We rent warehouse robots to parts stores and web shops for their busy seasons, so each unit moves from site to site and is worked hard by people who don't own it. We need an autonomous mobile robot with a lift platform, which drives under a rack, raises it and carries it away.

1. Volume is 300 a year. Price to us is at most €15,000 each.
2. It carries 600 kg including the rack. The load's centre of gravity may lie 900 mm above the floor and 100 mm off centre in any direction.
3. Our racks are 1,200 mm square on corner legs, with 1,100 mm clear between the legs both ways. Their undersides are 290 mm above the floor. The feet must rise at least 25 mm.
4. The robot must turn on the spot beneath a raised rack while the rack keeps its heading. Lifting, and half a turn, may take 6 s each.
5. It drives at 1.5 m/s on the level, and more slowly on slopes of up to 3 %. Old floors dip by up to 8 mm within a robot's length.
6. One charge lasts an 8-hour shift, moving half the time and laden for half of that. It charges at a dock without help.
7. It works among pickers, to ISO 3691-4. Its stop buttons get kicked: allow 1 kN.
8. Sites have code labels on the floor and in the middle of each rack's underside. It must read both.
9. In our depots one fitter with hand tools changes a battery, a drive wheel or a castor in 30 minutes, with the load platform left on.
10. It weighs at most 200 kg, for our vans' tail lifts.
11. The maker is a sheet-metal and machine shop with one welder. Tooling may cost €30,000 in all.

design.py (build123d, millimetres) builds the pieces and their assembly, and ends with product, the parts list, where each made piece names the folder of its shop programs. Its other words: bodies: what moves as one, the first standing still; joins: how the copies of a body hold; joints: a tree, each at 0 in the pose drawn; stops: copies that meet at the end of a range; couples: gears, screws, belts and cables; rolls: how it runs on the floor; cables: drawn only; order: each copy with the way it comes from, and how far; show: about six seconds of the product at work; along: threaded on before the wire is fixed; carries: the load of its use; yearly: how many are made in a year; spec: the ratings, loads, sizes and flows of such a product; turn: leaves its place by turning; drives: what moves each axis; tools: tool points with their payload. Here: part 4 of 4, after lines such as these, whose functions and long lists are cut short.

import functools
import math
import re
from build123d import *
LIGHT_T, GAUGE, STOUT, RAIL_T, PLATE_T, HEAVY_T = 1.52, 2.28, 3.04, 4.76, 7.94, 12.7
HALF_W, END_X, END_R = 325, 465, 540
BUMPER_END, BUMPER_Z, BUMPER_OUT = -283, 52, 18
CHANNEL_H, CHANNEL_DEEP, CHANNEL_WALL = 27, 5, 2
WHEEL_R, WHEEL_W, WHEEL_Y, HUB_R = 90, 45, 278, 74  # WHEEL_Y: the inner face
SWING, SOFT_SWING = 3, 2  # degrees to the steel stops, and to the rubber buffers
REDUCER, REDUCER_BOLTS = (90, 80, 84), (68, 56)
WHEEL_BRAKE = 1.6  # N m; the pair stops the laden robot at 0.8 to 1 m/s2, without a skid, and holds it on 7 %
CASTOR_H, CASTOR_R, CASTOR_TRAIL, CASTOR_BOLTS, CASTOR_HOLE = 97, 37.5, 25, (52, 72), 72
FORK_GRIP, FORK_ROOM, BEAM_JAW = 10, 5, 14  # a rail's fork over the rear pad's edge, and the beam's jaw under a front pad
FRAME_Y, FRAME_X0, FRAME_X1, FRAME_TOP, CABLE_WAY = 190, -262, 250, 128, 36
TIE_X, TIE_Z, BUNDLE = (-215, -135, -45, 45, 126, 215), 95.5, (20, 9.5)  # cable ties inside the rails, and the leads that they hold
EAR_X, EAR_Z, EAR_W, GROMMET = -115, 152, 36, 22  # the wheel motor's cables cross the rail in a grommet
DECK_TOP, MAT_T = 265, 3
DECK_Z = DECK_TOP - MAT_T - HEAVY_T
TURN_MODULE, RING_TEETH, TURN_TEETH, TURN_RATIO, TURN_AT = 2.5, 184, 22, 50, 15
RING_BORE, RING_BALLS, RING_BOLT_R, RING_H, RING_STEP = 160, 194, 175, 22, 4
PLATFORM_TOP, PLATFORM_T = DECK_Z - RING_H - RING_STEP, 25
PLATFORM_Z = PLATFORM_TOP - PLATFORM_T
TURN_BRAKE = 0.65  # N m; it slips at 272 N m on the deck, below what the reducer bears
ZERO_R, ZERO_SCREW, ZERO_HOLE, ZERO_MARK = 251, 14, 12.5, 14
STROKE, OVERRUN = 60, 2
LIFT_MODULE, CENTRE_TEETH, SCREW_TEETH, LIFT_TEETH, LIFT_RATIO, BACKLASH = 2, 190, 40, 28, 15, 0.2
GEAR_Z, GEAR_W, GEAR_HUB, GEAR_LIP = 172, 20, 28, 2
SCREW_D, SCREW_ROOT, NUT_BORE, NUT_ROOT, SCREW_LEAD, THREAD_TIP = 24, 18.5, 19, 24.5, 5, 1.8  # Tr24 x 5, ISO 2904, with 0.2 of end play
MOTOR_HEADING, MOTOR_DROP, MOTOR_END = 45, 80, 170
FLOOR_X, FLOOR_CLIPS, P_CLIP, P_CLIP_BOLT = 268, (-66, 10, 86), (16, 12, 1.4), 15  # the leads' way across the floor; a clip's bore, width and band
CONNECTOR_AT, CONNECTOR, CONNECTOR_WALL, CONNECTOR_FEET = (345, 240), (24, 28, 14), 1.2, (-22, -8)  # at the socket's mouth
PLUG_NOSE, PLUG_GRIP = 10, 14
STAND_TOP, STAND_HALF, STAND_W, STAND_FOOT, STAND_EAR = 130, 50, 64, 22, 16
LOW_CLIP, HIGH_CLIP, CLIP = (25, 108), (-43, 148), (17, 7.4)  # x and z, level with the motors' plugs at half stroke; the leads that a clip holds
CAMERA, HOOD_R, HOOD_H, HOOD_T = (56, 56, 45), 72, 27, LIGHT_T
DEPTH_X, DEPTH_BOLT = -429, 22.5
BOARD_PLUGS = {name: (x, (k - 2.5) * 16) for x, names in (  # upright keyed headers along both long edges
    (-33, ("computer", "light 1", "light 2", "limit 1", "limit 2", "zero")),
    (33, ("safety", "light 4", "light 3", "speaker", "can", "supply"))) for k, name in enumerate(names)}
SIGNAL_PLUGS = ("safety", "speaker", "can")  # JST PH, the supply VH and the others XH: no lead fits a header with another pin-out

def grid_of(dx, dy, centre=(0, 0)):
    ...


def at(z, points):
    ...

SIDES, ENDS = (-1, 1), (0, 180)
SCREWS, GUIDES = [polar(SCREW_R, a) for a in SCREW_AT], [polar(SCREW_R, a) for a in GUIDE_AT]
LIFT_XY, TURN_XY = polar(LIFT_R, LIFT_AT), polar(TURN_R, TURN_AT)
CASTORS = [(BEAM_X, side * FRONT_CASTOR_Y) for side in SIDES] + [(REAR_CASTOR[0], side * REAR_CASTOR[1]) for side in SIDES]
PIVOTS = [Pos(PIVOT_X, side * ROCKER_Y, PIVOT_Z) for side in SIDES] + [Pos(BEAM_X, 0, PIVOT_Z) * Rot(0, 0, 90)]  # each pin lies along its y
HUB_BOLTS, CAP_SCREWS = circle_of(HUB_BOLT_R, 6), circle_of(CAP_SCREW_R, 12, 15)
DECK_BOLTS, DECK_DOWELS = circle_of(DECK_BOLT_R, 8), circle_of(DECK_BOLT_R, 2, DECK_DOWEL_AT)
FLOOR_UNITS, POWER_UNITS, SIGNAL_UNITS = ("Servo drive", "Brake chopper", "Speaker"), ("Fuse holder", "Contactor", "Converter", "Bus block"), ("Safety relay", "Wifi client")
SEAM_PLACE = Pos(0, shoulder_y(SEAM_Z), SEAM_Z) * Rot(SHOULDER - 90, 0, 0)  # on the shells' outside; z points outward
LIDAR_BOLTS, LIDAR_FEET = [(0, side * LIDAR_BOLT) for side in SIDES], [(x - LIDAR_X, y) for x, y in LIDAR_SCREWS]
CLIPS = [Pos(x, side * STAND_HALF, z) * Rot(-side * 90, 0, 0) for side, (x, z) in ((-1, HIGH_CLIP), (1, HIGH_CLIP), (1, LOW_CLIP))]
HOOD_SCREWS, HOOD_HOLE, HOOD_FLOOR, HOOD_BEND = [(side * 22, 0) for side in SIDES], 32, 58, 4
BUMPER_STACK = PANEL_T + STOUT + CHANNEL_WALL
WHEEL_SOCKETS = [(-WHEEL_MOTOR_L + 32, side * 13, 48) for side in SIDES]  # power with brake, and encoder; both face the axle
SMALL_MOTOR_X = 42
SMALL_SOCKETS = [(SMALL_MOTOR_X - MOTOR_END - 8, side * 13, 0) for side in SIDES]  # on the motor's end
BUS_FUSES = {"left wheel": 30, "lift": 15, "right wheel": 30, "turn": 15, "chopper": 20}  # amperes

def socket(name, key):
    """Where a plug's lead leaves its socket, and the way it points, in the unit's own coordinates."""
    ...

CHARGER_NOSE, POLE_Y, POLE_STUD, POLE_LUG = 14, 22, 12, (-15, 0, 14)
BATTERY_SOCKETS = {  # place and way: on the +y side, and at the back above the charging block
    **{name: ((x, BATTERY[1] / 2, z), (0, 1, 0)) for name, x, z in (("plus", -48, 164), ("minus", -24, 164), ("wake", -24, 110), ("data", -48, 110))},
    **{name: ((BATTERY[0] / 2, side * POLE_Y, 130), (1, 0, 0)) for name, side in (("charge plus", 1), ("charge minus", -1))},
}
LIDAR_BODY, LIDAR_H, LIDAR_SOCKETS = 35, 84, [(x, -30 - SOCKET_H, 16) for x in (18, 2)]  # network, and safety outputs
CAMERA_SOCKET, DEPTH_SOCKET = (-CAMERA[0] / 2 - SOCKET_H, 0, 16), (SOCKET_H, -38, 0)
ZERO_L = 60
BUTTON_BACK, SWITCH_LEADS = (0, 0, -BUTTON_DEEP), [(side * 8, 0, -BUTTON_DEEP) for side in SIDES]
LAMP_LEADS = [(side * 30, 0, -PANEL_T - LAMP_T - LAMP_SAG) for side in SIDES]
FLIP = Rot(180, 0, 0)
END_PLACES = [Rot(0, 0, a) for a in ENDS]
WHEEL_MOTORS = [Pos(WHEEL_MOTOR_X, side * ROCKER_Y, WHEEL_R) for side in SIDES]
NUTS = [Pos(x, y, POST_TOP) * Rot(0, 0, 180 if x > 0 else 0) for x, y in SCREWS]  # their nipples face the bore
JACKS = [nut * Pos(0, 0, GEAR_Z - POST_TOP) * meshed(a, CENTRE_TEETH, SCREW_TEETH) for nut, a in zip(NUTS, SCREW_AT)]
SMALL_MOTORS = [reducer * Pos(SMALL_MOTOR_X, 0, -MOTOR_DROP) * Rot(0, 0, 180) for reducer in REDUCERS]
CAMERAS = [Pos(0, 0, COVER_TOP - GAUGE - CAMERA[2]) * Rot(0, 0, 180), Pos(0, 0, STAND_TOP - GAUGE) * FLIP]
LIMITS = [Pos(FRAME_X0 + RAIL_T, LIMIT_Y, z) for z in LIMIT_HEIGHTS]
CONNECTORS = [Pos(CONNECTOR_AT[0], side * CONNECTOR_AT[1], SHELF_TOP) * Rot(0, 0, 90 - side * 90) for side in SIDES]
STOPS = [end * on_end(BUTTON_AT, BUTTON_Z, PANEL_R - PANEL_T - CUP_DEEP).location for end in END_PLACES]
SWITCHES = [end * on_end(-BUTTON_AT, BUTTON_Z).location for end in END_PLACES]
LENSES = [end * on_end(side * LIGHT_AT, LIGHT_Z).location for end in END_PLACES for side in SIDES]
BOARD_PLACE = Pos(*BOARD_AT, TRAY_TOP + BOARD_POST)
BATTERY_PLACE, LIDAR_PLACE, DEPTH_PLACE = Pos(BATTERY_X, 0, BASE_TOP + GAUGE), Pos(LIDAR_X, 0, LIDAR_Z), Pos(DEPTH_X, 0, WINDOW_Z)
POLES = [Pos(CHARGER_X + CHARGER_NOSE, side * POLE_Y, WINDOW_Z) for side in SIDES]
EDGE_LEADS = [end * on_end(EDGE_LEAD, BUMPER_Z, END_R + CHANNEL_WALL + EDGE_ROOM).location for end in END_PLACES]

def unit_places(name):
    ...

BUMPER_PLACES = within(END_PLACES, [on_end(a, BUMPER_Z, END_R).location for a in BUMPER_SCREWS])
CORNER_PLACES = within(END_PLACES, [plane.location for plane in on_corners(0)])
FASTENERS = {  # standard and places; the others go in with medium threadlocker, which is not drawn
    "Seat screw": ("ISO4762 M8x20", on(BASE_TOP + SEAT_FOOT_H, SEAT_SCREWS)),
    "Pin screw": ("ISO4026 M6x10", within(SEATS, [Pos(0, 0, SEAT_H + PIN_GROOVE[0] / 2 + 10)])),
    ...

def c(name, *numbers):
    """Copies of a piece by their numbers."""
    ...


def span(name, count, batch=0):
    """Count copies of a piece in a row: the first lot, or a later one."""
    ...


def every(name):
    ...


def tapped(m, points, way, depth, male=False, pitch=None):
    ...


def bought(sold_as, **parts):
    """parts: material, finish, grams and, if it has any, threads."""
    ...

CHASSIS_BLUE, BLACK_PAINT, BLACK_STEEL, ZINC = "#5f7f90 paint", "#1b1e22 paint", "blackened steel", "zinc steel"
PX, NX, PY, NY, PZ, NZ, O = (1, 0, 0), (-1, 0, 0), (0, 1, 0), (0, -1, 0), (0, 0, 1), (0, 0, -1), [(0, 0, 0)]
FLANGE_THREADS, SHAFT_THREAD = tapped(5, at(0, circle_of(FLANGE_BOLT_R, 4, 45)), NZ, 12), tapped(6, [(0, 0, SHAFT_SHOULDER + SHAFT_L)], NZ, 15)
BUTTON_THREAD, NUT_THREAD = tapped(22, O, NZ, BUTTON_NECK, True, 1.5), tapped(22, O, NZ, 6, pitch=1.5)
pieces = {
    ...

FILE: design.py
    **bought("self-adhesive EPDM sponge pad 40 x 40 x 10", Foam_pad=("foam", "black rubber", 2)),
    **bought("blanking plug M12, head 26", Deck_plug=("pa6", "#626060 plastic", 3, tapped(12, O, NZ, 10, True))),
    **bought("linear ball bush 25 x 40 x 59, flanged, 980 N", Guide_bush=("bearing steel", "ground steel", 340)),
    **bought("double-row angular contact ball bearing 3204-2RS, 20 x 47 x 20.6", Screw_bearing_inner=("bearing steel", "ground steel", 70), Screw_bearing_outer=("bearing steel", "ground steel", 90)),
    **bought("sealed four-point thin-section ball bearing 300 x 340 x 20", Centre_bearing_inner=("bearing steel", "ground steel", 1050), Centre_bearing_outer=("bearing steel", "ground steel", 1150)),
    **bought("four-point slewing ring bearing, sealed, 320 x 465 x 26, outer gear module 2.5, 184 teeth", Slewing_ring_inner=("bearing steel", "#4a443e paint", 6100),
             Slewing_ring_outer=("bearing steel", "grey steel", 7500, tapped(10, at(0, DECK_BOLTS), PZ, RING_H))),
    **bought("twin-wheel swivel castor 75, polyurethane, height 97, 250 kg", Castor_plate=("steel", ZINC, 500), Castor_fork=("steel", ZINC, 350), Castor_wheels=("polyurethane", "#c4660f plastic", 550)),
    **bought(f"servo gearmotor 48 V 750 W 3000 rpm with {WHEEL_BRAKE} N m spring brake and 2500-line encoder, bevel-planetary reducer 16:1",
             Wheel_motor=("aluminium", BLACK_PAINT, 3100), Wheel_flange=("steel", "bright steel", 1100, tapped(8, at(0, HUB_BOLTS), NZ, 11.9)),
             Wheel_reducer=("aluminium", "aluminium", 3000, [t for side in SIDES for t in tapped(8, at(side * REDUCER[2] / 2, grid_of(*REDUCER_BOLTS)), (0, 0, -side), 16)])),
    **bought(f"servo gearmotor 48 V 400 W 3000 rpm with brake and absolute encoder, right-angle planetary reducer {LIFT_RATIO}:1",
             Lift_motor=("aluminium", BLACK_PAINT, 1600), Lift_reducer=("aluminium", "aluminium", 1500, FLANGE_THREADS), Lift_shaft=("steel", "bright steel", 100, SHAFT_THREAD)),
    **bought(f"servo gearmotor 48 V 400 W 3000 rpm with {TURN_BRAKE} N m holding brake and absolute encoder, right-angle planetary reducer {TURN_RATIO}:1",
             Turn_motor=("aluminium", BLACK_PAINT, 1600), Turn_reducer=("aluminium", "aluminium", 1600, FLANGE_THREADS), Turn_shaft=("steel", "bright steel", 100, SHAFT_THREAD)),
    **bought("LiFePO4 battery pack 51.2 V 30 Ah, 100 A peak, with BMS protection, thermistor and CAN; its fused charge port is dead off the charger, and its 24 V 2 A service outlet stays live on a reserve", Battery=("steel", "#24508c paint", 14500)),
    **bought("charging contact block, two poles, 60 V 40 A", Charging_block=("pa6", "black plastic", 160), Charging_contact=("copper", "copper", 16)),
    **bought("servo drive 48 V, 20 A, 60 A peak, CANopen, with two-channel STO, ready contact, and a 1 A brake output with reduced holding voltage and a release pin", Servo_drive=("aluminium", "#30343a paint", 350)),
    **bought("brake chopper 60 V with 1.5 ohm resistor, 2.4 kW for 1 s, and a thermal switch that opens at 120 C", Brake_chopper=("aluminium", "aluminium", 240)),
    **bought("fanless navigation computer with inertial sensor, 24 V 20 W", Computer=("aluminium", "aluminium", 520)),
    **bought("fuse holder with 80 A and 10 A fuses, 80 V", Fuse_holder=("pa6", "#c0281e plastic", 70)),
    **bought("DC contactor 100 A, 24 V coil, with precharge and mirror contact", Contactor=("pa6", "black plastic", 220)),
    **bought("two-pole bus block 100 A with a fuse for each branch: " + ", ".join(f"{name} {amperes} A" for name, amperes in BUS_FUSES.items()), Bus_block=("pa6", "grey plastic", 110)),
    **bought("DC converter 48 V to 24 V, 200 W", Converter=("aluminium", "aluminium", 220)),
    **bought("configurable two-channel safety relay 24 V for stop buttons, edges, scanner and both wheels' speeds, with run, drive-ready and thermal inputs, and delayed STO and brake outputs", Safety_relay=("pa6", "yellow plastic", 280)),
    **bought("Wi-Fi client, powered over its network lead, 3 W", Wifi_client=("pa6", "white plastic", 90)),
    **bought("boxed speaker 8 ohm 3 W", Speaker=("pa6", "black plastic", 80)),
    **bought("2D safety lidar scanner 270 degrees, 60 x 60 x 86, 24 V 4 W, with switched protective fields and two safety outputs", Lidar=("aluminium", "#101114 plastic", 245, tapped(4, at(0, LIDAR_BOLTS), PZ, 9)), Lidar_cap=("pc", "#2f80d0 plastic", 5)),
    **bought("code reading camera with ring light, 24 V 4 W", Code_camera=("aluminium", BLACK_PAINT, 190, tapped(4, at(CAMERA[2], HOOD_SCREWS), NZ, 9))),
    **bought("depth camera 90 x 25 x 25, 5 V 2 W", Depth_camera=("aluminium", "aluminium", 75, tapped(3, [(0, side * DEPTH_BOLT, 0) for side in SIDES], NX, 5))),
    **bought("inductive block sensor 27 x 10 x 8, 24 V, 4 mm", Limit_sensor=("pa6", "yellow plastic", 12)),
    **bought("inductive sensor M8 x 1 with lock nut, 24 V, 4 mm on aluminium (factor 1)", Zero_sensor=("brass", "chrome", 20, tapped(8, [(0, 0, PLATFORM_TOP + STOUT - DECK_Z + 1.5)], NZ, 25, True, 1))),
    **bought("emergency stop button 22 mm, 36 mm head, twist release, 2 NC", Stop_collar=("pa6", "#d9a520 plastic", 14, BUTTON_THREAD), Stop_head=("pa6", "#e8363a plastic", 12),
             Stop_nut=("pa6", "grey plastic", 4, NUT_THREAD), Stop_contacts=("pa6", "grey plastic", 28)),
    **bought("rotary power switch 22 mm, three positions, maintained to the right, spring return from the left, 2 NO", Power_switch=("pa6", "black plastic", 16, BUTTON_THREAD), Power_switch_nut=("pa6", "grey plastic", 4, NUT_THREAD), Power_switch_contacts=("pa6", "grey plastic", 20)),
    **bought("push button 22 mm, 1 NO", Reset_button=("pa6", "blue plastic", 14, BUTTON_THREAD), Reset_button_nut=("pa6", "grey plastic", 4, NUT_THREAD), Reset_button_contacts=("pa6", "grey plastic", 20)),
    **bought("self-adhesive LED bar 24 V 2 W", LED_bar=("silicone", "white plastic", 18)),
    **bought("safety edge switch strip 23 x 16 with tapered ends, 8k2", Safety_edge=("rubber", "#26272a rubber", 260)),
}

HANDS = ("left", "right")
SHELF_NUTS = {"Power shelf-1": span("Shelf nut", 8), "Signal shelf-1": span("Shelf nut", 4, 2)}
STOP_POSTS = c("Front stop post") + c("Rear stop post")
CASTOR_NAMES = ("front left", "front right", "rear left", "rear right")


def castor_mount(k):
    return c("Castor pad", k + 1) + c("Castor plate", k + 1) + span("Castor screw", 4, k)


bodies = {
    "chassis": c("Base plate"),
    **{f"{hand} rocker": [f"{name}-{k + 1}" for name in ("Rocker arm", "Pivot boss", "Reducer saddle", "Saddle dowel", "Saddle pin", "Wheel reducer", "Wheel motor")] + span("Pivot bush", 2, k) + span("Reducer screw", 4, k) + castor_mount(k + 2) for k, hand in enumerate(HANDS)},
    **{f"{hand} wheel": [f"{name}-{k + 1}" for name in ("Wheel flange", "Wheel hub", "Tyre", "Wheel cap")] + span("Wheel screw", 6, k) + span("Cap screw", 12, k) for k, hand in enumerate(HANDS)},
    "beam": c("Castor beam") + c("Pivot boss", 3) + span("Pivot bush", 2, 2) + castor_mount(0) + castor_mount(1),
    **{f"{name} fork": c("Castor fork", k + 1) for k, name in enumerate(CASTOR_NAMES)},
    **{f"{name} castor": c("Castor wheels", k + 1) for k, name in enumerate(CASTOR_NAMES)},
    "platform": [f"{name}-1" for name in ("Lift platform", "Lift sleeve", "Hollow spindle", "Centre bearing inner", "Clamp ring", "Motor bracket", "Lift reducer", "Lift motor", "Turn reducer", "Turn motor", "Limit flag", "Zero plate", "Zero sensor", "Slewing ring inner")]
    + [f"{name}-1" for name in ("Bracket dowel", "Bracket pin", "Ring dowel", "Ring pin", "Bore cover", "Code camera", "Camera hood")]
    + span("Screw bearing outer", 4) + span("Bearing retainer", 4) + span("Guide rod", 2)
    + [copy for name in ("Rod", "Retainer", "Spindle", "Bracket", "Lift motor", "Turn motor", "Flag", "Zero", "Sleeve", "Ring", "Hood", "Cover") for copy in every(f"{name} screw")],
    **{f"screw {k}": [f"{name}-{k}" for name in ("Lift screw", "Gear key", "Screw gear", "Screw bearing inner")] + c("End washer", k, k + 4) + c("End screw", k, k + 4) for k in range(1, 5)},
    "centre gear": c("Centre gear") + c("Centre bearing outer"),
    **{f"{name.lower()} pinion": c(f"{name} shaft") + c(f"{name} pinion") + c("Pinion washer", k + 1) + c("Pinion screw", k + 1) for k, name in enumerate(("Lift", "Turn"))},
    "deck": c("Deck plate") + c("Slewing ring outer") + c("Deck mat") + c("Name plate") + span("Deck plug", 4) + c("Deck dowel") + c("Deck pin") + every("Deck screw"),
}

joins = [  # welds are MAG fillets, stitched along the frame and round the pads, unbroken on the rear cross rail and round the stop posts
    *[[copy, "Base plate-1", "weld"] for copy in span("Frame rail", 2) + c("Cross rail") + c("Rear cross rail") + span("Nose rib", 2) + span("Side lug", 4) + span("Post pad", 6) + STOP_POSTS],
    *[[copy, "Cross rail-1", "weld"] for copy in span("Frame rail", 2) + span("Nose rib", 2)],
    *[[copy, "Rear cross rail-1", "weld"] for copy in span("Frame rail", 2)],
    *[[copy, f"Rocker arm-{k}", "weld"] for k in (1, 2) for copy in (f"Pivot boss-{k}", f"Reducer saddle-{k}", f"Castor pad-{k + 2}")],  # legs of 5 on both sides, returned round the ends
    *[[copy, "Castor beam-1", "weld"] for copy in ("Pivot boss-3", "Castor pad-1", "Castor pad-2")],
    *[[bush, f"Pivot boss-{k + 1}", "press"] for k in range(3) for bush in span("Pivot bush", 2, k)],
    *[[f"Tyre-{k}", f"Wheel hub-{k}", "overmould"] for k in (1, 2)],
    ["Centre bearing outer-1", "Centre gear-1", "press"],
    *[[dowel, "Base plate-1", "press"] for dowel in span("Seat dowel", 6)],
    *[[f"Saddle {kind}-{k}", f"Reducer saddle-{k}", "press"] for kind in ("dowel", "pin") for k in (1, 2)],
    *[[f"{name} {kind}-1", seat, "press"] for name, seat in (("Bracket", "Motor bracket-1"), ("Ring", "Slewing ring inner-1"), ("Deck", "Slewing ring outer-1")) for kind in ("dowel", "pin")],
    *[[nut, "Battery tray-1", "press"] for nut in span("Strap nut", 2)],
    *[[nut, f"Dust guard-{k + 1}", "press"] for k in range(2) for nut in span("Arch nut", 4, k)],
    *[[nut, "Camera stand-1", "press"] for nut in span("Stand nut", 2)],
    *[[nut, tray, "press"] for tray, nuts in SHELF_NUTS.items() for nut in nuts],
    *[[clip, "Camera stand-1", "snap"] for clip in span("Cable clip", 3)],
    *[[f"{name}-{k}", tray, "snap"] for k, tray in ((1, "Signal shelf-1"), (2, "Power shelf-1")) for name in ("Shelf tie", "Panel socket")],
    *[[f"Panel plug-{k}", f"Panel socket-{k}", "snap"] for k in (1, 2)],
    *[[clip, f"Frame rail-{k + 1}", "snap"] for k in range(2) for clip in span("Rail tie", len(TIE_X), k)],
    *[[plate, "Front shell-1", "glue"] for plate in span("Seam plate", 2)],
    *[[foam, "Battery strap-1", "glue"] for foam in span("Foam pad", 2)],
    ["Deck mat-1", "Deck plate-1", "glue"],
    ["Name plate-1", "Deck plate-1", "glue"],
    ["Camera window-1", "End panel-1", "glue"],
    *[[f"{name}-{k + 1}", f"End panel-{k // 2 + 1}", "glue"] for k in range(4) for name in ("Light lens", "LED bar")],
    *[[f"Safety edge-{k}", f"Bumper rail-{k}", "glue"] for k in (1, 2)],
    *[[f"Bumper cap-{k + 1}", f"Bumper rail-{k // 2 + 1}", "glue"] for k in range(4)],
]


def hinge(name, on, moves, at, axis, **words):
    return {"name": name, "type": "hinge", "on": on, "moves": moves, "at": list(at), "axis": list(axis), **words}


SWINGERS = ("left rocker", "right rocker", "beam")
joints = [
    # The floor's unevenness swings these three.
    *[hinge(name, "chassis", name, pivot.position, axis, range=[-SWING, SWING], holds_by="load") for name, pivot, axis in zip(SWINGERS, PIVOTS, (PY, PY, NX))],
    *[hinge(f"{hand} wheel", f"{hand} rocker", f"{hand} wheel", (0, side * (WHEEL_Y + WHEEL_W / 2), WHEEL_R), PY) for hand, side in zip(HANDS, SIDES)],
    *[hinge(f"{name} swivel", carrier, f"{name} fork", (*p, CASTOR_H - 15), PZ) for name, carrier, p in zip(CASTOR_NAMES, ("beam", "beam", *SWINGERS), CASTORS)],
    *[hinge(f"{name} castor", f"{name} fork", f"{name} castor", (x + CASTOR_TRAIL, y, CASTOR_R), PY) for name, (x, y) in zip(CASTOR_NAMES, CASTORS)],
    {"name": "lift", "type": "slide", "on": "chassis", "moves": "platform", "at": [0, 0, PLATFORM_Z], "axis": list(PZ), "range": [0, STROKE]},
    *[hinge(f"screw {k + 1}", "platform", f"screw {k + 1}", (*p, PLATFORM_Z), PZ) for k, p in enumerate(SCREWS)],
    hinge("centre gear", "platform", "centre gear", (0, 0, GEAR_Z), PZ),
    hinge("lift pinion", "platform", "lift pinion", (*LIFT_XY, GEAR_Z), PZ),
    hinge("turn", "platform", "deck", (0, 0, DECK_Z), PZ),
    hinge("turn pinion", "platform", "turn pinion", (*TURN_XY, DECK_Z), PZ),
]

# The motor's pinion turns the centre gear, and that turns all four screws; listed from the driven axis backward, through one screw's gear
couples = [
    *[{"follows": f"screw {k}", "drive": "lift", "ratio": 360 / SCREW_LEAD, "between": [f"Lift screw-{k}", f"Lift nut-{k}"]} for k in range(1, 5)],
    {"follows": "centre gear", "drive": "screw 1", "ratio": -SCREW_TEETH / CENTRE_TEETH, "between": ["Centre gear-1", "Screw gear-1"]},
    {"follows": "lift pinion", "drive": "centre gear", "ratio": -CENTRE_TEETH / LIFT_TEETH, "between": ["Lift pinion-1", "Centre gear-1"]},
    {"follows": "turn pinion", "drive": "turn", "ratio": -RING_TEETH / TURN_TEETH, "between": ["Turn pinion-1", "Slewing ring outer-1"]},
]


def step(copies, way=PZ, travel=300, **words):
    return {"put": copies, "from": list(way), "travel": travel, **words}


def group(name, first, *steps):
    return {"group": name, "steps": [{"put": first}, *steps]}


def way_of(place):
    return tuple(place.z_axis.direction)


def one_by_one(name, numbers, travel=40):
    """Screws that each come along an axis of their own."""
    return [step(c(name, k), way_of(FASTENERS[name][1][k - 1]), travel) for k in numbers]


def castor_steps(k):
    return [step([f"Castor {part}-{k + 1}" for part in ("plate", "fork", "wheels")], NZ, 120), step(span("Castor screw", 4, k), NZ, 100)]


def bush_steps(k, axis):
    return [step(c("Pivot bush", 2 * k + 1 + j), [side * v for v in axis], 40) for j, side in enumerate(SIDES)]


def pin_steps(k, axis):
    return [step(c("Pivot pin", k + 1), axis, 90), *[step(c("Pivot seat", 2 * k + 1 + j), [side * v for v in axis], 30) for j, side in enumerate(SIDES)], step(span("Pin screw", 2, k), PZ, 100)]


FROM_AFT = [[FORK_GRIP + 2, 0, 0], [0, 0, 300]]


def rocker_steps(k):
    """A rocker is let down with its seats behind its place, pushed forward into the rail's fork, and dowelled from below."""
    n, out = k + 1, (0, SIDES[k], 0)
    return [
        group(f"rocker {n}", c("Rocker arm", n), step(c("Pivot boss", n), out, 50), step(c("Reducer saddle", n) + c("Castor pad", n + 2), NZ, 120), *bush_steps(k, PY),
              step(c("Saddle dowel", n) + c("Saddle pin", n), NZ, 30), step([f"Wheel {part}-{n}" for part in ("reducer", "motor", "flange")], NZ, 150), step(span("Reducer screw", 4, k), PZ, 60),
              *pin_steps(k, PY)),
        {"put": [f"@rocker {n}"], "path": FROM_AFT}, step(span("Seat dowel", 2, k), NZ, 25), step(span("Seat screw", 4, k)), *castor_steps(k + 2),
        group(f"wheel {n}", c("Wheel hub", n), step(c("Tyre", n), out, 50)),
        step([f"@wheel {n}"], out, 80), step(span("Wheel screw", 6, k), out, 40), step(c("Wheel cap", n), out, 20), step(span("Cap screw", 12, k), out, 20),
    ]


def jack_steps(k):
    n = k + 1
    return [group(f"jack {n}", c("Lift nut", n), step(c("Grease nipple", n), tuple(NUTS[k].x_axis.direction), 20), step(c("Lift screw", n), PZ, 115, lead=SCREW_LEAD, at=[*SCREWS[k], GEAR_Z]),
                  step(c("End washer", n), NZ, 20), step(c("End screw", n), NZ, 30), step(c("Lift post", n), NZ, 130), step(span("Nut screw", 4, k), PZ, 90),
                  step(c("Gear key", n), tuple(JACKS[k].x_axis.direction), 40), step(c("Screw gear", n), PZ, 60)),
            step([f"@jack {n}"]), step(span("Post screw", 4, k), NZ, 25)]


def inward(way):
    return [-v for v in way]


def stop_steps(k):
    n, out = k + 1, way_of(STOPS[k])
    return [step(c("Stop cup", n), out, 40), step(c("Stop collar", n) + c("Stop head", n), out, 60), step(c("Stop nut", n), inward(out), 30), step(c("Stop contacts", n), inward(out), 30)]


def end_steps(k):
    n, out, four = k + 1, (SIDES[k], 0, 0), range(4 * k + 1, 4 * k + 5)
    switch, knob = way_of(SWITCHES[k]), ("Power switch", "Reset button")[k]
    lights = [s for j in (2 * k, 2 * k + 1) for s in (step(c("Light lens", j + 1), way_of(LENSES[j]), 20), step(c("LED bar", j + 1), inward(way_of(LENSES[j])), 20))]
    return [
        group(f"end {n}", c("End panel", n), *lights, *([step(c("Camera window"), out, 20)] if k == 0 else []),
              step(c(knob), switch, 40), step(c(f"{knob} nut"), inward(switch), 30), step(c(f"{knob} contacts"), inward(switch), 30),
              step(c("Skirt", n), out, 400), step(c("Bumper rail", n), out, 220), *one_by_one("Bumper screw", four), *one_by_one("Corner screw", four),
              *[step(c(nut, j), inward(way_of(places[j - 1])), 20) for nut, places in (("Bumper nut", BUMPER_PLACES), ("Corner nut", CORNER_PLACES)) for j in four],
              step(c("Edge grommet", n), inward(way_of(EDGE_LEADS[k])), 20), step(c("Safety edge", n), out, 220), step(span("Bumper cap", 2, k), inward(out), 20)),
        step([f"@end {n}"], out, 400), *one_by_one("Skirt screw", four),
    ]


order = [
    {"put": c("Base plate")}, step(span("Post pad", 6)), step(span("Frame rail", 2)), step(c("Cross rail") + c("Rear cross rail")), step(span("Nose rib", 2) + span("Side lug", 4) + STOP_POSTS),
    step(c("Grommet", 1), NY, 15), step(c("Grommet", 2), PY, 15), step(span("Limit sensor", 2)), step(every("Limit screw"), PX, 30),
    step(span("Rail tie", len(TIE_X)), PY, 20), step(span("Rail tie", len(TIE_X), 1), NY, 20),
    step(span("Buffer", 6)),
    *rocker_steps(0), *rocker_steps(1),
    group("beam", c("Castor beam"), step(c("Pivot boss", 3), NX, 50), step(c("Castor pad", 1), NY, 80), step(c("Castor pad", 2), PY, 80), *bush_steps(2, NX), *pin_steps(2, NX)),
    {"put": ["@beam"], "path": FROM_AFT}, step(span("Seat dowel", 2, 2), NZ, 25), step(span("Seat screw", 4, 2)), *castor_steps(0), *castor_steps(1),
    *stop_steps(0), *stop_steps(1),
    *[group(f"guard {k + 1}", c("Dust guard", k + 1), step(span("Arch nut", 4, k), (0, -side, 0), 50)) for k, side in enumerate(SIDES)],
    step(["@guard 1"]), step(["@guard 2"]), step(every("Guard screw")),
    *[s for tray, nuts in SHELF_NUTS.items() for s in (group(tray[:-2].lower(), [tray], step(nuts, NZ, 50)), step([f"@{tray[:-2].lower()}"]))], *one_by_one("Shelf screw", range(1, 5)),
    step(c("Shelf tie", 1), PY, 20), step(c("Shelf tie", 2), NY, 20), step(span("Panel socket", 2), PZ, 20), step(span("Floor clip", len(FLOOR_CLIPS))), step(every("Clip screw")),
    step(span("Servo drive", 4) + c("Brake chopper") + c("Speaker")), step(every("Floor unit screw")),
    step([f"{name}-1" for name in POWER_UNITS + SIGNAL_UNITS]), step(every("Shelf unit screw")),
    group("floor camera", c("Camera stand"), step(span("Stand nut", 2), PZ, 20), step(c("Cable clip", 1), NY, 20), step(c("Cable clip", 2, 3), PY, 40),
          step(c("Code camera", 2), NZ, 130), step(every("Camera screw"), NZ, 130)),
    step(["@floor camera"]),
    group("depth camera", c("Depth bracket"), step(c("Depth camera"), NX, 30), step(every("Depth screw"), PX, 40)),
    step(["@depth camera"]), step(every("Stand screw")),
    group("battery tray", c("Battery tray"), step(span("Strap nut", 2), NZ, 200)), step(["@battery tray"]), step(every("Battery tray screw")),
    group("strap", c("Battery strap"), step(span("Foam pad", 2), NZ, 20)), step(["@strap"]), step(every("Strap screw")),
    *[s for k in range(4) for s in jack_steps(k)],
    step(c("Lift post", 5, 6)), step(span("Post screw", 8, 2), NZ, 25), step(span("Guide bush", 2)), step(every("Bush screw")),
    group("lift drive", c("Motor bracket"), step(c("Bracket dowel") + c("Bracket pin"), PZ, 20), step(c("Lift reducer") + c("Lift motor") + c("Lift shaft"), NZ, 60), step(every("Lift motor screw"), PZ, 60),
          step(c("Lift pinion"), PZ, 50), step(c("Pinion washer"), PZ, 20), step(c("Pinion screw"), PZ, 30)),
    group("centre gear", c("Centre gear"), step(c("Centre bearing outer") + c("Centre bearing inner"), NZ, 40), step(c("Hollow spindle"), PZ, 40)),
    group("platform", c("Lift platform"), *[step(c("Screw bearing outer", k) + c("Screw bearing inner", k), NZ, 40) for k in range(1, 5)], step(span("Bearing retainer", 4), NZ, 20), step(every("Retainer screw"), NZ, 30),
          step(["@centre gear"], NZ, 50), step(c("Clamp ring"), NZ, 20), step(every("Spindle screw"), NZ, 60), step(c("Limit flag"), NZ, 40), step(every("Flag screw"), NZ, 170),
          step(["@lift drive"], NZ, 200), step(every("Bracket screw"), PZ, 50), step(c("Turn reducer") + c("Turn motor") + c("Turn shaft"), NZ, 200), step(every("Turn motor screw"), PZ, 50),
          step(c("Guide rod"), NZ, 200), step(c("Rod screw"), PZ, 50), step(c("Zero plate"), PZ, 30), step(every("Zero screw"), PZ, 30), step(c("Zero sensor"), PZ, 80),
          step(c("Lift sleeve"), PZ, 80), *one_by_one("Sleeve screw", range(1, 7))),
    step(c("Guide rod", 2)), step(["@platform"]), step(span("End washer", 4, 1), PZ, 60), step(span("End screw", 4, 1), PZ, 60), step(c("Rod screw", 2), PZ, 50),
    group("slewing ring", c("Slewing ring inner") + c("Slewing ring outer"), step(c("Ring dowel") + c("Ring pin"), NZ, 30), step(c("Deck dowel") + c("Deck pin"), PZ, 30)),  # the anvil backs the ring that takes the dowel
    step(["@slewing ring"], PZ, 60), step(every("Ring screw"), PZ, 60),
    step(c("Turn pinion"), PZ, 60), step(c("Pinion washer", 2), PZ, 40), step(c("Pinion screw", 2), PZ, 60),
    step(span("Tray post", 4)), step(c("Front tray")), step(every("Tray screw")), step(span("Board post", 4) + span("Front shell post", 2) + c("Computer")), step(every("Computer screw")),
    step(c("IO board")), step(every("Board screw")),
    group("lidar", c("Lidar bracket"), step(c("Lidar") + c("Lidar cap"), PZ, 20), step(every("Lidar screw"), NZ, 30)), step(["@lidar"]), step(every("Lidar foot screw")),
    *end_steps(0),
    group("front shell", c("Front shell"), *[step(c("Seam plate", k + 1), way_of(end * SEAM_PLACE * FLIP), 20) for k, end in enumerate(END_PLACES)]),
    step(["@front shell"]), *one_by_one("Shell screw", range(1, 5)), step(every("Dimple screw"), PZ, 100),
    step(c("Deck plate"), PZ, 40), step(every("Deck screw"), PZ, 40), step(c("Deck mat"), PZ, 20), step(c("Name plate") + span("Deck plug", 4), PZ, 30),
    # What follows comes off again for service with the deck in place: the bore's cover, and from the rear the shell, the panel's two plugs, the panel and the battery
    group("cover", c("Bore cover"), step(c("Code camera"), NZ, 30), step(c("Camera hood"), PZ, 30), step(every("Hood screw"), PZ, 40)),
    step(["@cover"], PZ, 130), step(every("Cover screw"), PZ, 90),
    step(c("Battery"), PX, 200), step(c("Battery gate"), PX, 40), step(c("Charging block") + span("Charging contact", 2), PX, 40), step(every("Charger screw")),
    *end_steps(1), step(c("Panel plug", 1), NY, 20), step(c("Panel plug", 2), PY, 20), step(c("Rear shell"), PX, 480), *one_by_one("Shell screw", range(5, 9)),
    *[s for k, side in enumerate(SIDES) for s in (step(c("Wheel arch", k + 1), (0, side, 0), 30), step(span("Arch screw", 4, k), (0, side, 0), 30))],
    step(c("Seam strip", 1), PY, 40), step(c("Seam strip", 2), NY, 40), *one_by_one("Seam screw", (1, 2), 20),
]


def plug(place, point, way):
    """Where a lead leaves a part, and the way it points."""
    frame = Plane(place)
    return frame.from_local_coords(point), frame.from_local_coords(way) - frame.origin


def unit(name, key, copy=1):
    return plug(unit_places(name)[copy - 1], *socket(name, key))


def battery(key):
    return plug(BATTERY_PLACE, *BATTERY_SOCKETS[key])


def connector(hand, half, x):
    """Where a lead leaves the back of the rear panel's socket or plug on that side."""
    y, way = (PLUG_GRIP, PY) if half == "plug" else (-CONNECTOR[1], NY)
    return plug(CONNECTORS[HANDS.index(hand)], (x, y, CONNECTOR[2] / 2), way)


def header(key):
    return plug(BOARD_PLACE, (*BOARD_PLUGS[key], 7.6 if key in SIGNAL_PLUGS else 8.6), PZ)


def tie(point, way):
    """A clip or grommet where a free loop ends on the chassis."""
    return Vector(point), Vector(way)


def laid(body, d, corners):
    """Straights between the corners, and bends of over three diameters' radius."""
    ways = [(b - a).normalized() for a, b in zip(corners, corners[1:])]
    marks = [(corners[0], ways[0])]
    for corner, before, after in zip(corners[1:], ways, ways[1:]):
        run = (3 * d + 1) * math.tan(math.radians(before.get_angle(after)) / 2)
        marks += [(corner - before * run, before), (corner + after * run, after)]
    return [[body, [round(v, 1) for v in p], [round(v, 3) for v in way]] for p, way in marks + [(corners[-1], ways[-1])]]


def stub(point, way):
    """A lead from a slanted plug runs straight for a little, before it follows the axes."""
    return [point] if max(map(abs, way)) > 0.999 else [point, point + way * 7]


def lead(d, colour, start, moves, end, loop=()):
    """moves: the axes that it runs along in turn, each to the coordinate given, or to that of the end; two axes in one move make a jog."""
    corners, last = stub(*start), stub(*end)[::-1]
    for move in moves.split():
        goals = dict(re.findall(r"([xyz])(-?\d*)", move))
        corners.append(Vector([float(goals[axis] or goal) if axis in goals else old for axis, old, goal in zip("xyz", corners[-1], last[0])]))
    return {"d": d, "finish": f"{colour} rubber", "through": [*loop, *laid("chassis", d, corners[:-1] + last)]}


def loop_from(body, start):
    return [[body, *([round(v, 3) for v in part] for part in start)]]


# The leads of the moving parts bow freely from their plugs to a clip on the camera stand, or to a rail's grommet
WHEEL_LOOPS = [[loop_from(f"{hand} rocker", plug(place, p, PX)) for p in WHEEL_SOCKETS[::-side]] for hand, side, place in zip(HANDS, SIDES, WHEEL_MOTORS)]
WHEEL_TIES = [[tie((EAR_X + x, side * (FRAME_Y + 3), EAR_Z), (0, -side, 0)) for x in (3, -4.5)] for side in SIDES]
LIFT_LOOPS, TURN_LOOPS = ([loop_from("platform", plug(place, p, NX)) for p in SMALL_SOCKETS] for place in SMALL_MOTORS)
LIFT_TIES = [tie((CLIPS[2] * Pos(0, y, 1 + CLIP[1] / 2)).position, PX) for y in (-4, 4)]
TURN_TIES = [tie((CLIPS[0] * Pos(0, y, 1 + CLIP[1] / 2)).position, NX) for y in (4.8, -1.7, -6.2)]
CAMERA_TIE, CAMERA_PLUG = tie((CLIPS[1] * Pos(0, 0, 1 + CLIP[1] / 2)).position, NX), plug(CAMERAS[0], CAMERA_SOCKET, NX)[0]
CAMERA_LOOP = laid("platform", 4, [CAMERA_PLUG] + [Vector(62, y, z) for y, z in ((0, CAMERA_PLUG.Z), (0, HIGH_CLIP[1] - STROKE / 2), (STAND_HALF - 20, HIGH_CLIP[1] - STROKE / 2))])
ZERO_LOOP = laid("platform", 3, [Vector(ZERO_R, 0, z) for z in (DECK_Z - 1.5 - ZERO_L, PLATFORM_Z - MOTOR_DROP)] + [(SMALL_MOTORS[1] * Pos(x, -34)).position for x in (-19, SMALL_MOTOR_X - MOTOR_END)])
EDGE_TAILS = [loop_from("chassis", plug(place, (0, 0, 0), NZ)) for place in EDGE_LEADS]  # straight through the grommet

# Supply rails
#   51.2 V, 100 A peak, from the battery: 16 mm2 through the 80 A fuse and the contactor to the bus block;
#     from there 2 x 2.5 mm2 behind 30 A to each wheel drive, 2 x 1.5 mm2 behind 15 A to the other two,
#     and 2 x 2.5 mm2 behind a slow 20 A to the brake chopper, which takes the 870 J of a laden stop in 1.5 s when the battery is full or cut off
#   51.2 V, 10 A, from the small fuse ahead of the contactor to the converter
#   24 V, 8 A, from the converter: to the safety relay and the four brakes, and to the board, which fuses it at 4 A and feeds computer, sensors and lights;
#     the computer feeds lidar, cameras and Wi-Fi
#   24 V, 2 A, from the battery's service outlet to the power switch, for the brake release
#   5 V, 0.5 A, on the board, for its controller and the speaker
#   Under way half the time, and half of that laden, the robot takes 160 W: electronics 45, relay, contactor, drives and converter 25, brakes 4,
#     travel 66, starts, lift and turn 20. 90 % of the battery's 1536 Wh last 8.6 h.
# Drives: 1 left wheel, 2 lift, 3 right wheel, 4 turn; wheels 20 A and 60 A peak, the others 10 A and 30 A peak.
#   Each has one lead for motor and brake and one for the encoder. Its lead from the safety relay brings both STO channels and the brake's 24 V,
#   and takes its ready contact and the encoder's pulses back. Its own brake output lies in series with that 24 V: the brake is open only
#   while the drive is enabled and sound, and falls in when the axis parks or the drive trips or loses its supply.
#   The CAN bus runs from the computer over the board and drives 3, 4, 1 and 2 to the battery's BMS, and is terminated at both ends.
# Stop: both buttons, both edges, the lidar's two safety outputs, the four ready contacts, the chopper's thermal switch and the board's run output
#   go to the safety relay. When one opens, it has the drives ramp down, and at standstill, at the latest after 1.7 s, or at once if a drive has tripped
#   or the ramp isn't kept, it takes their torque off on two channels and cuts all the spring brakes' supply with two contacts in series.
#   A button, an edge or the thermal switch drops the contactor too. From the wheels' speeds the relay picks the lidar's field, 2 m long at full speed,
#   where a stop takes 1.45 m, or 1.7 m on the brakes alone. It trips above 0.35 m/s2 sideways, and holds reversing, which only the edge guards, to 0.1 m/s.
#   The blue button resets the relay.
# The power switch wakes the battery's BMS. For as long as it is held the other way against its spring, it has the relay feed the service outlet to the
#   wheel drives' release pins, past their brake outputs, so that a stopped or flat robot can be pushed. The limit and zero sensors go to the board.
# The leads that run the robot's length lie in the rails' ties, 65 below the gears. Those that cross it go down through the shelves' ties
#   and lie in clips on the floor, 130 below the sleeve. The ties that bundle the shorter ones are not drawn
cables = [
    # Supply and charging
    lead(7, "red", battery("plus"), "y159 x y z", unit("Fuse holder", "in")),
    lead(7, "red", unit("Fuse holder", "out"), "z220 y z", unit("Contactor", "in")),
    lead(7, "red", unit("Contactor", "out"), "z228 y222 x312 y z198 xz183 z", unit("Bus block", "plus")),
    lead(7, "black", battery("minus"), "y144 y156z210 y178 xy197 y z", unit("Bus block", "minus")),
    lead(3, "red", unit("Fuse holder", "logic"), "z188 y247 z208 x222 x207y x192 z193 xz183 z", unit("Converter", "plus")),
    lead(3, "black", unit("Bus block", "logic"), "z183 y242z198 z213 x197 y z198 xz183 z", unit("Converter", "minus")),
    lead(8, "black", unit("Bus block", "1"), "z202 x243 y171 z42 y129 x268y109 y-102 z102 x176 x163y x z", unit("Servo drive", "power", 1)),
    lead(7, "black", unit("Bus block", "2"), "z198 x247 z153 x102 y197 y157z113 y x z", unit("Servo drive", "power", 2)),
    lead(8, "black", unit("Bus block", "3"), "z216 x210 z153 x150 x127y183 x99 x83z133 x17 x6y187 x-83 y157 xy142 y112 z103 yz93 z", unit("Servo drive", "power", 3)),
    lead(7, "black", unit("Bus block", "4"), "z199 y224 x267y202 y162 z113 x219 y102 x102 y-15 x68 x34y-57 x y z", unit("Servo drive", "power", 4)),
    lead(7, "black", unit("Bus block", "chopper"), "z199 y141 z153 x278 x254z123 x230 x198y102 x y z", unit("Brake chopper", "bus")),
    lead(4, "black", unit("Converter", "out"), "z184 y252z192 z213 x195 y222 z186 x241 y177 z98 x-253 y z164 x z", header("supply")),
    lead(4, "black", unit("Converter", "safety"), "z195 y255 x192 x212y231 x251 y171 z48 y117 x264y106 y-82 x246y-97 y-170 z142 y-165z150 z192 x y z", unit("Safety relay", "supply")),
    lead(5, "red", plug(POLES[1], POLE_LUG, PZ), "z116 x449z124 z x", battery("charge plus")),
    lead(5, "black", plug(POLES[0], POLE_LUG, PZ), "z116 x449z124 z x", battery("charge minus")),
    lead(4, "grey", plug(SWITCHES[0], SWITCH_LEADS[0], NZ), "x-248 y147 z93 y177 x251 z159 x y153 y144z y", battery("wake")),
    # Motors with their brakes, and encoders
    lead(9, "orange", WHEEL_TIES[0][0], "y-172 y-149z132 y x z", unit("Servo drive", "motor", 1), WHEEL_LOOPS[0][0]),
    lead(5, "green", WHEEL_TIES[0][1], "y-165 z115 x y z", unit("Servo drive", "encoder", 1), WHEEL_LOOPS[0][1]),
    lead(9, "orange", WHEEL_TIES[1][0], "y172 y149z132 y x z", unit("Servo drive", "motor", 3), WHEEL_LOOPS[1][0]),

    lead(5, "green", WHEEL_TIES[1][1], "y165 z115 x y z", unit("Servo drive", "encoder", 3), WHEEL_LOOPS[1][1]),
    lead(7, "orange", LIFT_TIES[0], "x y z", unit("Servo drive", "motor", 2), LIFT_LOOPS[0]),
    lead(5, "green", LIFT_TIES[1], "x y z", unit("Servo drive", "encoder", 2), LIFT_LOOPS[1]),
    lead(7, "orange", TURN_TIES[0], "x z103 y z", unit("Servo drive", "motor", 4), TURN_LOOPS[1]),
    lead(5, "green", TURN_TIES[1], "x-73 z103 x-113 y x z", unit("Servo drive", "encoder", 4), TURN_LOOPS[0]),
    # CAN bus
    lead(4, "purple", header("can"), "z164 x-238 z123 y102z108 z89 x-58 y x z", unit("Servo drive", "bus in", 3)),
    lead(4, "purple", unit("Servo drive", "bus out", 3), "z89 x12 y57 x-58 y-122 x y z", unit("Servo drive", "bus in", 4)),
    lead(4, "purple", unit("Servo drive", "bus out", 4), "z118 y-117 x z89 y z", unit("Servo drive", "bus in", 1)),
    lead(4, "purple", unit("Servo drive", "bus out", 1), "z98 x47 y117 y132z89 y x z", unit("Servo drive", "bus in", 2)),
    lead(4, "purple", unit("Servo drive", "bus out", 2), "z138 y107 x165 x174z x216 y150 x y", battery("data")),
    # Computer, lidar and cameras
    lead(4, "black", header("computer"), "z173 y-102 x-413 y z143 x-393 x-383z x", unit("Computer", "board")),
    lead(4, "blue", plug(LIDAR_PLACE, LIDAR_SOCKETS[0], NY), "y-47 y-62z y x", unit("Computer", "lidar")),
    lead(4, "blue", plug(DEPTH_PLACE, DEPTH_SOCKET, PX), "x-398 y-82 y-107z118 y-147 z y x", unit("Computer", "depth")),
    lead(4, "blue", CAMERA_TIE, "x-62 y-7 y-22z138 y x-243 x-268z x", unit("Computer", "up"), CAMERA_LOOP),
    lead(4, "blue", plug(CAMERAS[1], CAMERA_SOCKET, NX), "x-98 y-107 x-208 x-233z133 x-258 y-67 y-47z y x", unit("Computer", "down")),
    lead(4, "blue", unit("Wifi client", "lan"), "z190 y-237 z153 y-175 x241 z103 x225 x220y-177 x-248 y-122 z x-268 x-278y x", unit("Computer", "wifi")),
    # Stop circuit
    lead(4, "yellow", plug(STOPS[0], BUTTON_BACK, NZ), "x-273 x-258y-182 x-238 z103 x220 x225y-180 x241 z198 y-219 xy-236 y z", unit("Safety relay", "front stop")),
    lead(4, "yellow", plug(EDGE_LEADS[0], (0, 0, -BUMPER_STACK), NZ), "x-414 z83 y112 x-423y100 y-92 z53 x-268 y-137 z88 x-238 y-182 x220 x225y-180 x256 z145 xz153 z192 y z", unit("Safety relay", "front edge"), EDGE_TAILS[0]),
    lead(4, "yellow", plug(LIDAR_PLACE, LIDAR_SOCKETS[1], NY), "y-62 x-383 y-132 x-253 z98 y-182 x220 x225y-180 x246 z192 y-210 x234y-220 y x z", unit("Safety relay", "lidar")),
    lead(4, "yellow", plug(STOPS[1], BUTTON_BACK, NZ), "x300 y138 z48 x272 y-88 z69 x256z82 z122 y-170 z198 x y z", unit("Safety relay", "rear stop")),
    lead(4, "yellow", connector("left", "socket", 7), "y-198 z192 y x z", unit("Safety relay", "rear edge")),
    lead(4, "yellow", connector("left", "socket", 0), "y-195 x318 z201 y-245 xy-254 y z", unit("Safety relay", "reset")),
    lead(4, "yellow", plug(SWITCHES[0], SWITCH_LEADS[1], NZ), "x-273 y-152 x-238 z93 y-182 x220 x225y-180 x251 z144 x255z151 z185 xz193 z213 y z", unit("Safety relay", "release")),
    lead(4, "yellow", unit("Safety relay", "coil"), "z192 x287 x279y-231 x251 y-168 z146 y-170z140 z122 y-93 z87 x268z73 z51 y141 x257y150 y171 z189 xz201 z222 y z", unit("Contactor", "coil")),
    lead(4, "yellow", unit("Brake chopper", "thermal"), "z88 y-105 x108y-118 y-177 x220 x225y-175 x256 z150 x z192 y z", unit("Safety relay", "chopper")),
    lead(5, "yellow", unit("Safety relay", "drive 1"), "z186 y-281z197 z219 x144 z153 y z93 x z", unit("Servo drive", "safety", 1)),
    lead(5, "yellow", unit("Safety relay", "drive 2"), "z198 x222 z153 y-185 y-170z135 y-102 x188 x162z103 x82 y92 xy122 y z", unit("Servo drive", "safety", 2)),
    lead(5, "yellow", unit("Safety relay", "drive 3"), "z204 x234 y-183 z143 y-102 x37 z98 y x z", unit("Servo drive", "safety", 3)),
    lead(5, "yellow", unit("Safety relay", "drive 4"), "z185 y-219z194 z216 y-132 z93 x221 x197y-102 x-8 y x z", unit("Servo drive", "safety", 4)),
    lead(4, "grey", unit("Safety relay", "board"), "z222 y-253 x246y-236 y-175 z98 x225 x220y-177 x-243 y-141 z171 x y z", header("safety")),
    # Sensors, lights and speaker
    lead(3, "grey", plug(LIMITS[0], (4, -22, 0), NY), "y-33 z147 y-9 x-318 y x-334 x-346z161 x z", header("limit 1")),
    lead(3, "grey", plug(LIMITS[1], (4, -22, 0), NY), "y-28 z143 y-7 z163 x-303 y82 x-333 x-348y x z", header("limit 2")),
    lead(3, "grey", TURN_TIES[2], "x-58 y-107 x-165 x-172z147 x-248 x-260z162 x-278 x-290z177 x y z", header("zero"), ZERO_LOOP),
    lead(4, "white", plug(LENSES[0], LAMP_LEADS[1], NZ), "x-393 z164 y x z", header("light 1")),
    lead(4, "white", plug(LENSES[1], LAMP_LEADS[0], NZ), "x-401 z171 x-357 y37 xy45 y z", header("light 2")),
    lead(4, "white", connector("left", "socket", -7), "y-189 x288 x276y-175 x251 z93 x225 x220y-177 x-233 y-147 z133 x-263 y92 z164 y x z", header("light 3")),
    lead(4, "white", connector("right", "socket", 0), "y180 x256 z88 x230 x225y182 x-253 y82 z164 y x z", header("light 4")),
    lead(4, "grey", unit("Speaker", "in"), "z88 y-107 x-268 z128 y37 z164 x y z", header("speaker")),
    # From the rear panel and bumper to their plugs
    lead(4, "yellow", plug(EDGE_LEADS[1], (0, 0, -BUMPER_STACK), NZ), "x381 z126 y-268 x z y", connector("left", "plug", 7), EDGE_TAILS[1]),
    lead(4, "yellow", plug(SWITCHES[1], BUTTON_BACK, NZ), "x z183 y-268 z y", connector("left", "plug", 0)),
    lead(4, "white", plug(LENSES[2], LAMP_LEADS[0], NZ), "x379 y-268 z x y", connector("left", "plug", -7)),
    lead(4, "white", plug(LENSES[3], LAMP_LEADS[1], NZ), "x379 y268 z x y", connector("right", "plug", 0)),
]

PAYLOAD = 600
MOTOR_SPEED = 3000 * 6  # degrees a second
product = {
    "name": "Lift-and-turn warehouse robot, 600 kg",
    "yearly": 300,
    "pieces": pieces,
    "bodies": bodies,
    "joins": joins,
    "joints": joints,
    # The lift's hard stops, collars and end washers on the nuts, lie 2 mm beyond its range.
    "stops": [{"joint": name, "at": side * SWING, "between": [f"Castor pad-{k + 3}", f"Frame rail-{k + 1}"]} for k, name in enumerate(SWINGERS[:2]) for side in SIDES]
    + [{"joint": "beam", "at": side * SWING, "between": ["Castor beam-1", f"Nose rib-{k + 1}"]} for k, side in enumerate(SIDES)],
    "couples": couples,
    "drives": [
        # 2.39 N m x 16 at 90 %. The rockers put 44 % of the laden weight on these wheels. The controller's limits, laden: 1.5 m/s, 0.5 m/s2 to speed up (0.3 uphill)
        # and 1 m/s2 to stop; in curves, and on slopes of up to 3 %, 1 m/s, 0.3 m/s2 sideways and 0.7 m/s2 to stop.
        # With a load 900 high and 100 off centre any way, these need a friction of 0.49 at most and put 234 kg on a castor;
        # all wheels stay down to 0.8 m/s2 speeding up, 1.8 stopping and 1.2 sideways, or 0.7 sideways in a curve's stop
        *[{"joint": f"{hand} wheel", "by": [f"Wheel reducer-{k + 1}", f"Wheel flange-{k + 1}"], "rated": 34, "peak": 90, "speed": round(math.degrees(1500 / WHEEL_R)), "brake": True} for k, hand in enumerate(HANDS)],
        # 1.27 N m x 21.4 at 85 %, on screws of 35 %
        {"joint": "lift", "by": ["Lift reducer-1", "Lift shaft-1"], "rated": 9000, "peak": 18000, "speed": round(MOTOR_SPEED / LIFT_RATIO * LIFT_TEETH / SCREW_TEETH / 360 * SCREW_LEAD, 1), "brake": True},
        # 1.27 N m x 418, held by the drive, and in a stop by the light brake, to what the reducer bears
        {"joint": "turn", "by": ["Turn reducer-1", "Turn shaft-1"], "rated": 150, "peak": 300, "speed": round(MOTOR_SPEED / TURN_RATIO * TURN_TEETH / RING_TEETH), "brake": True},
    ],
    "tools": [{"on": "Deck plate-1", "at": [0, 0, DECK_TOP], "payload_kg": PAYLOAD}],
    "carries": [{"on": ["Deck mat-1"], "newtons": round(PAYLOAD * 9.81)}],
    "rolls": {"along": list(NX), "wheels": [[f"{hand} wheel", f"Tyre-{k + 1}"] for k, hand in enumerate(HANDS)] + [[f"{name} castor", f"Castor wheels-{k + 1}"] for k, name in enumerate(CASTOR_NAMES)]},
    "cables": cables,
    "order": order,
    "show": [{"move": {"roll": 500}, "seconds": 1.5}, {"move": {"lift": STROKE}, "seconds": 1.5}, {"move": {"turn": 180}, "seconds": 2}, {"move": {"roll": 0}, "seconds": 1.5}, {"move": {"lift": 0}, "seconds": 1}],
    "spec": {"size": [2 * (END_X + BUMPER_OUT), 2 * (HALF_W + CHANNEL_DEEP), DECK_TOP], "grams": 150000, "volts": 51.2, "run_hours": 8},
}
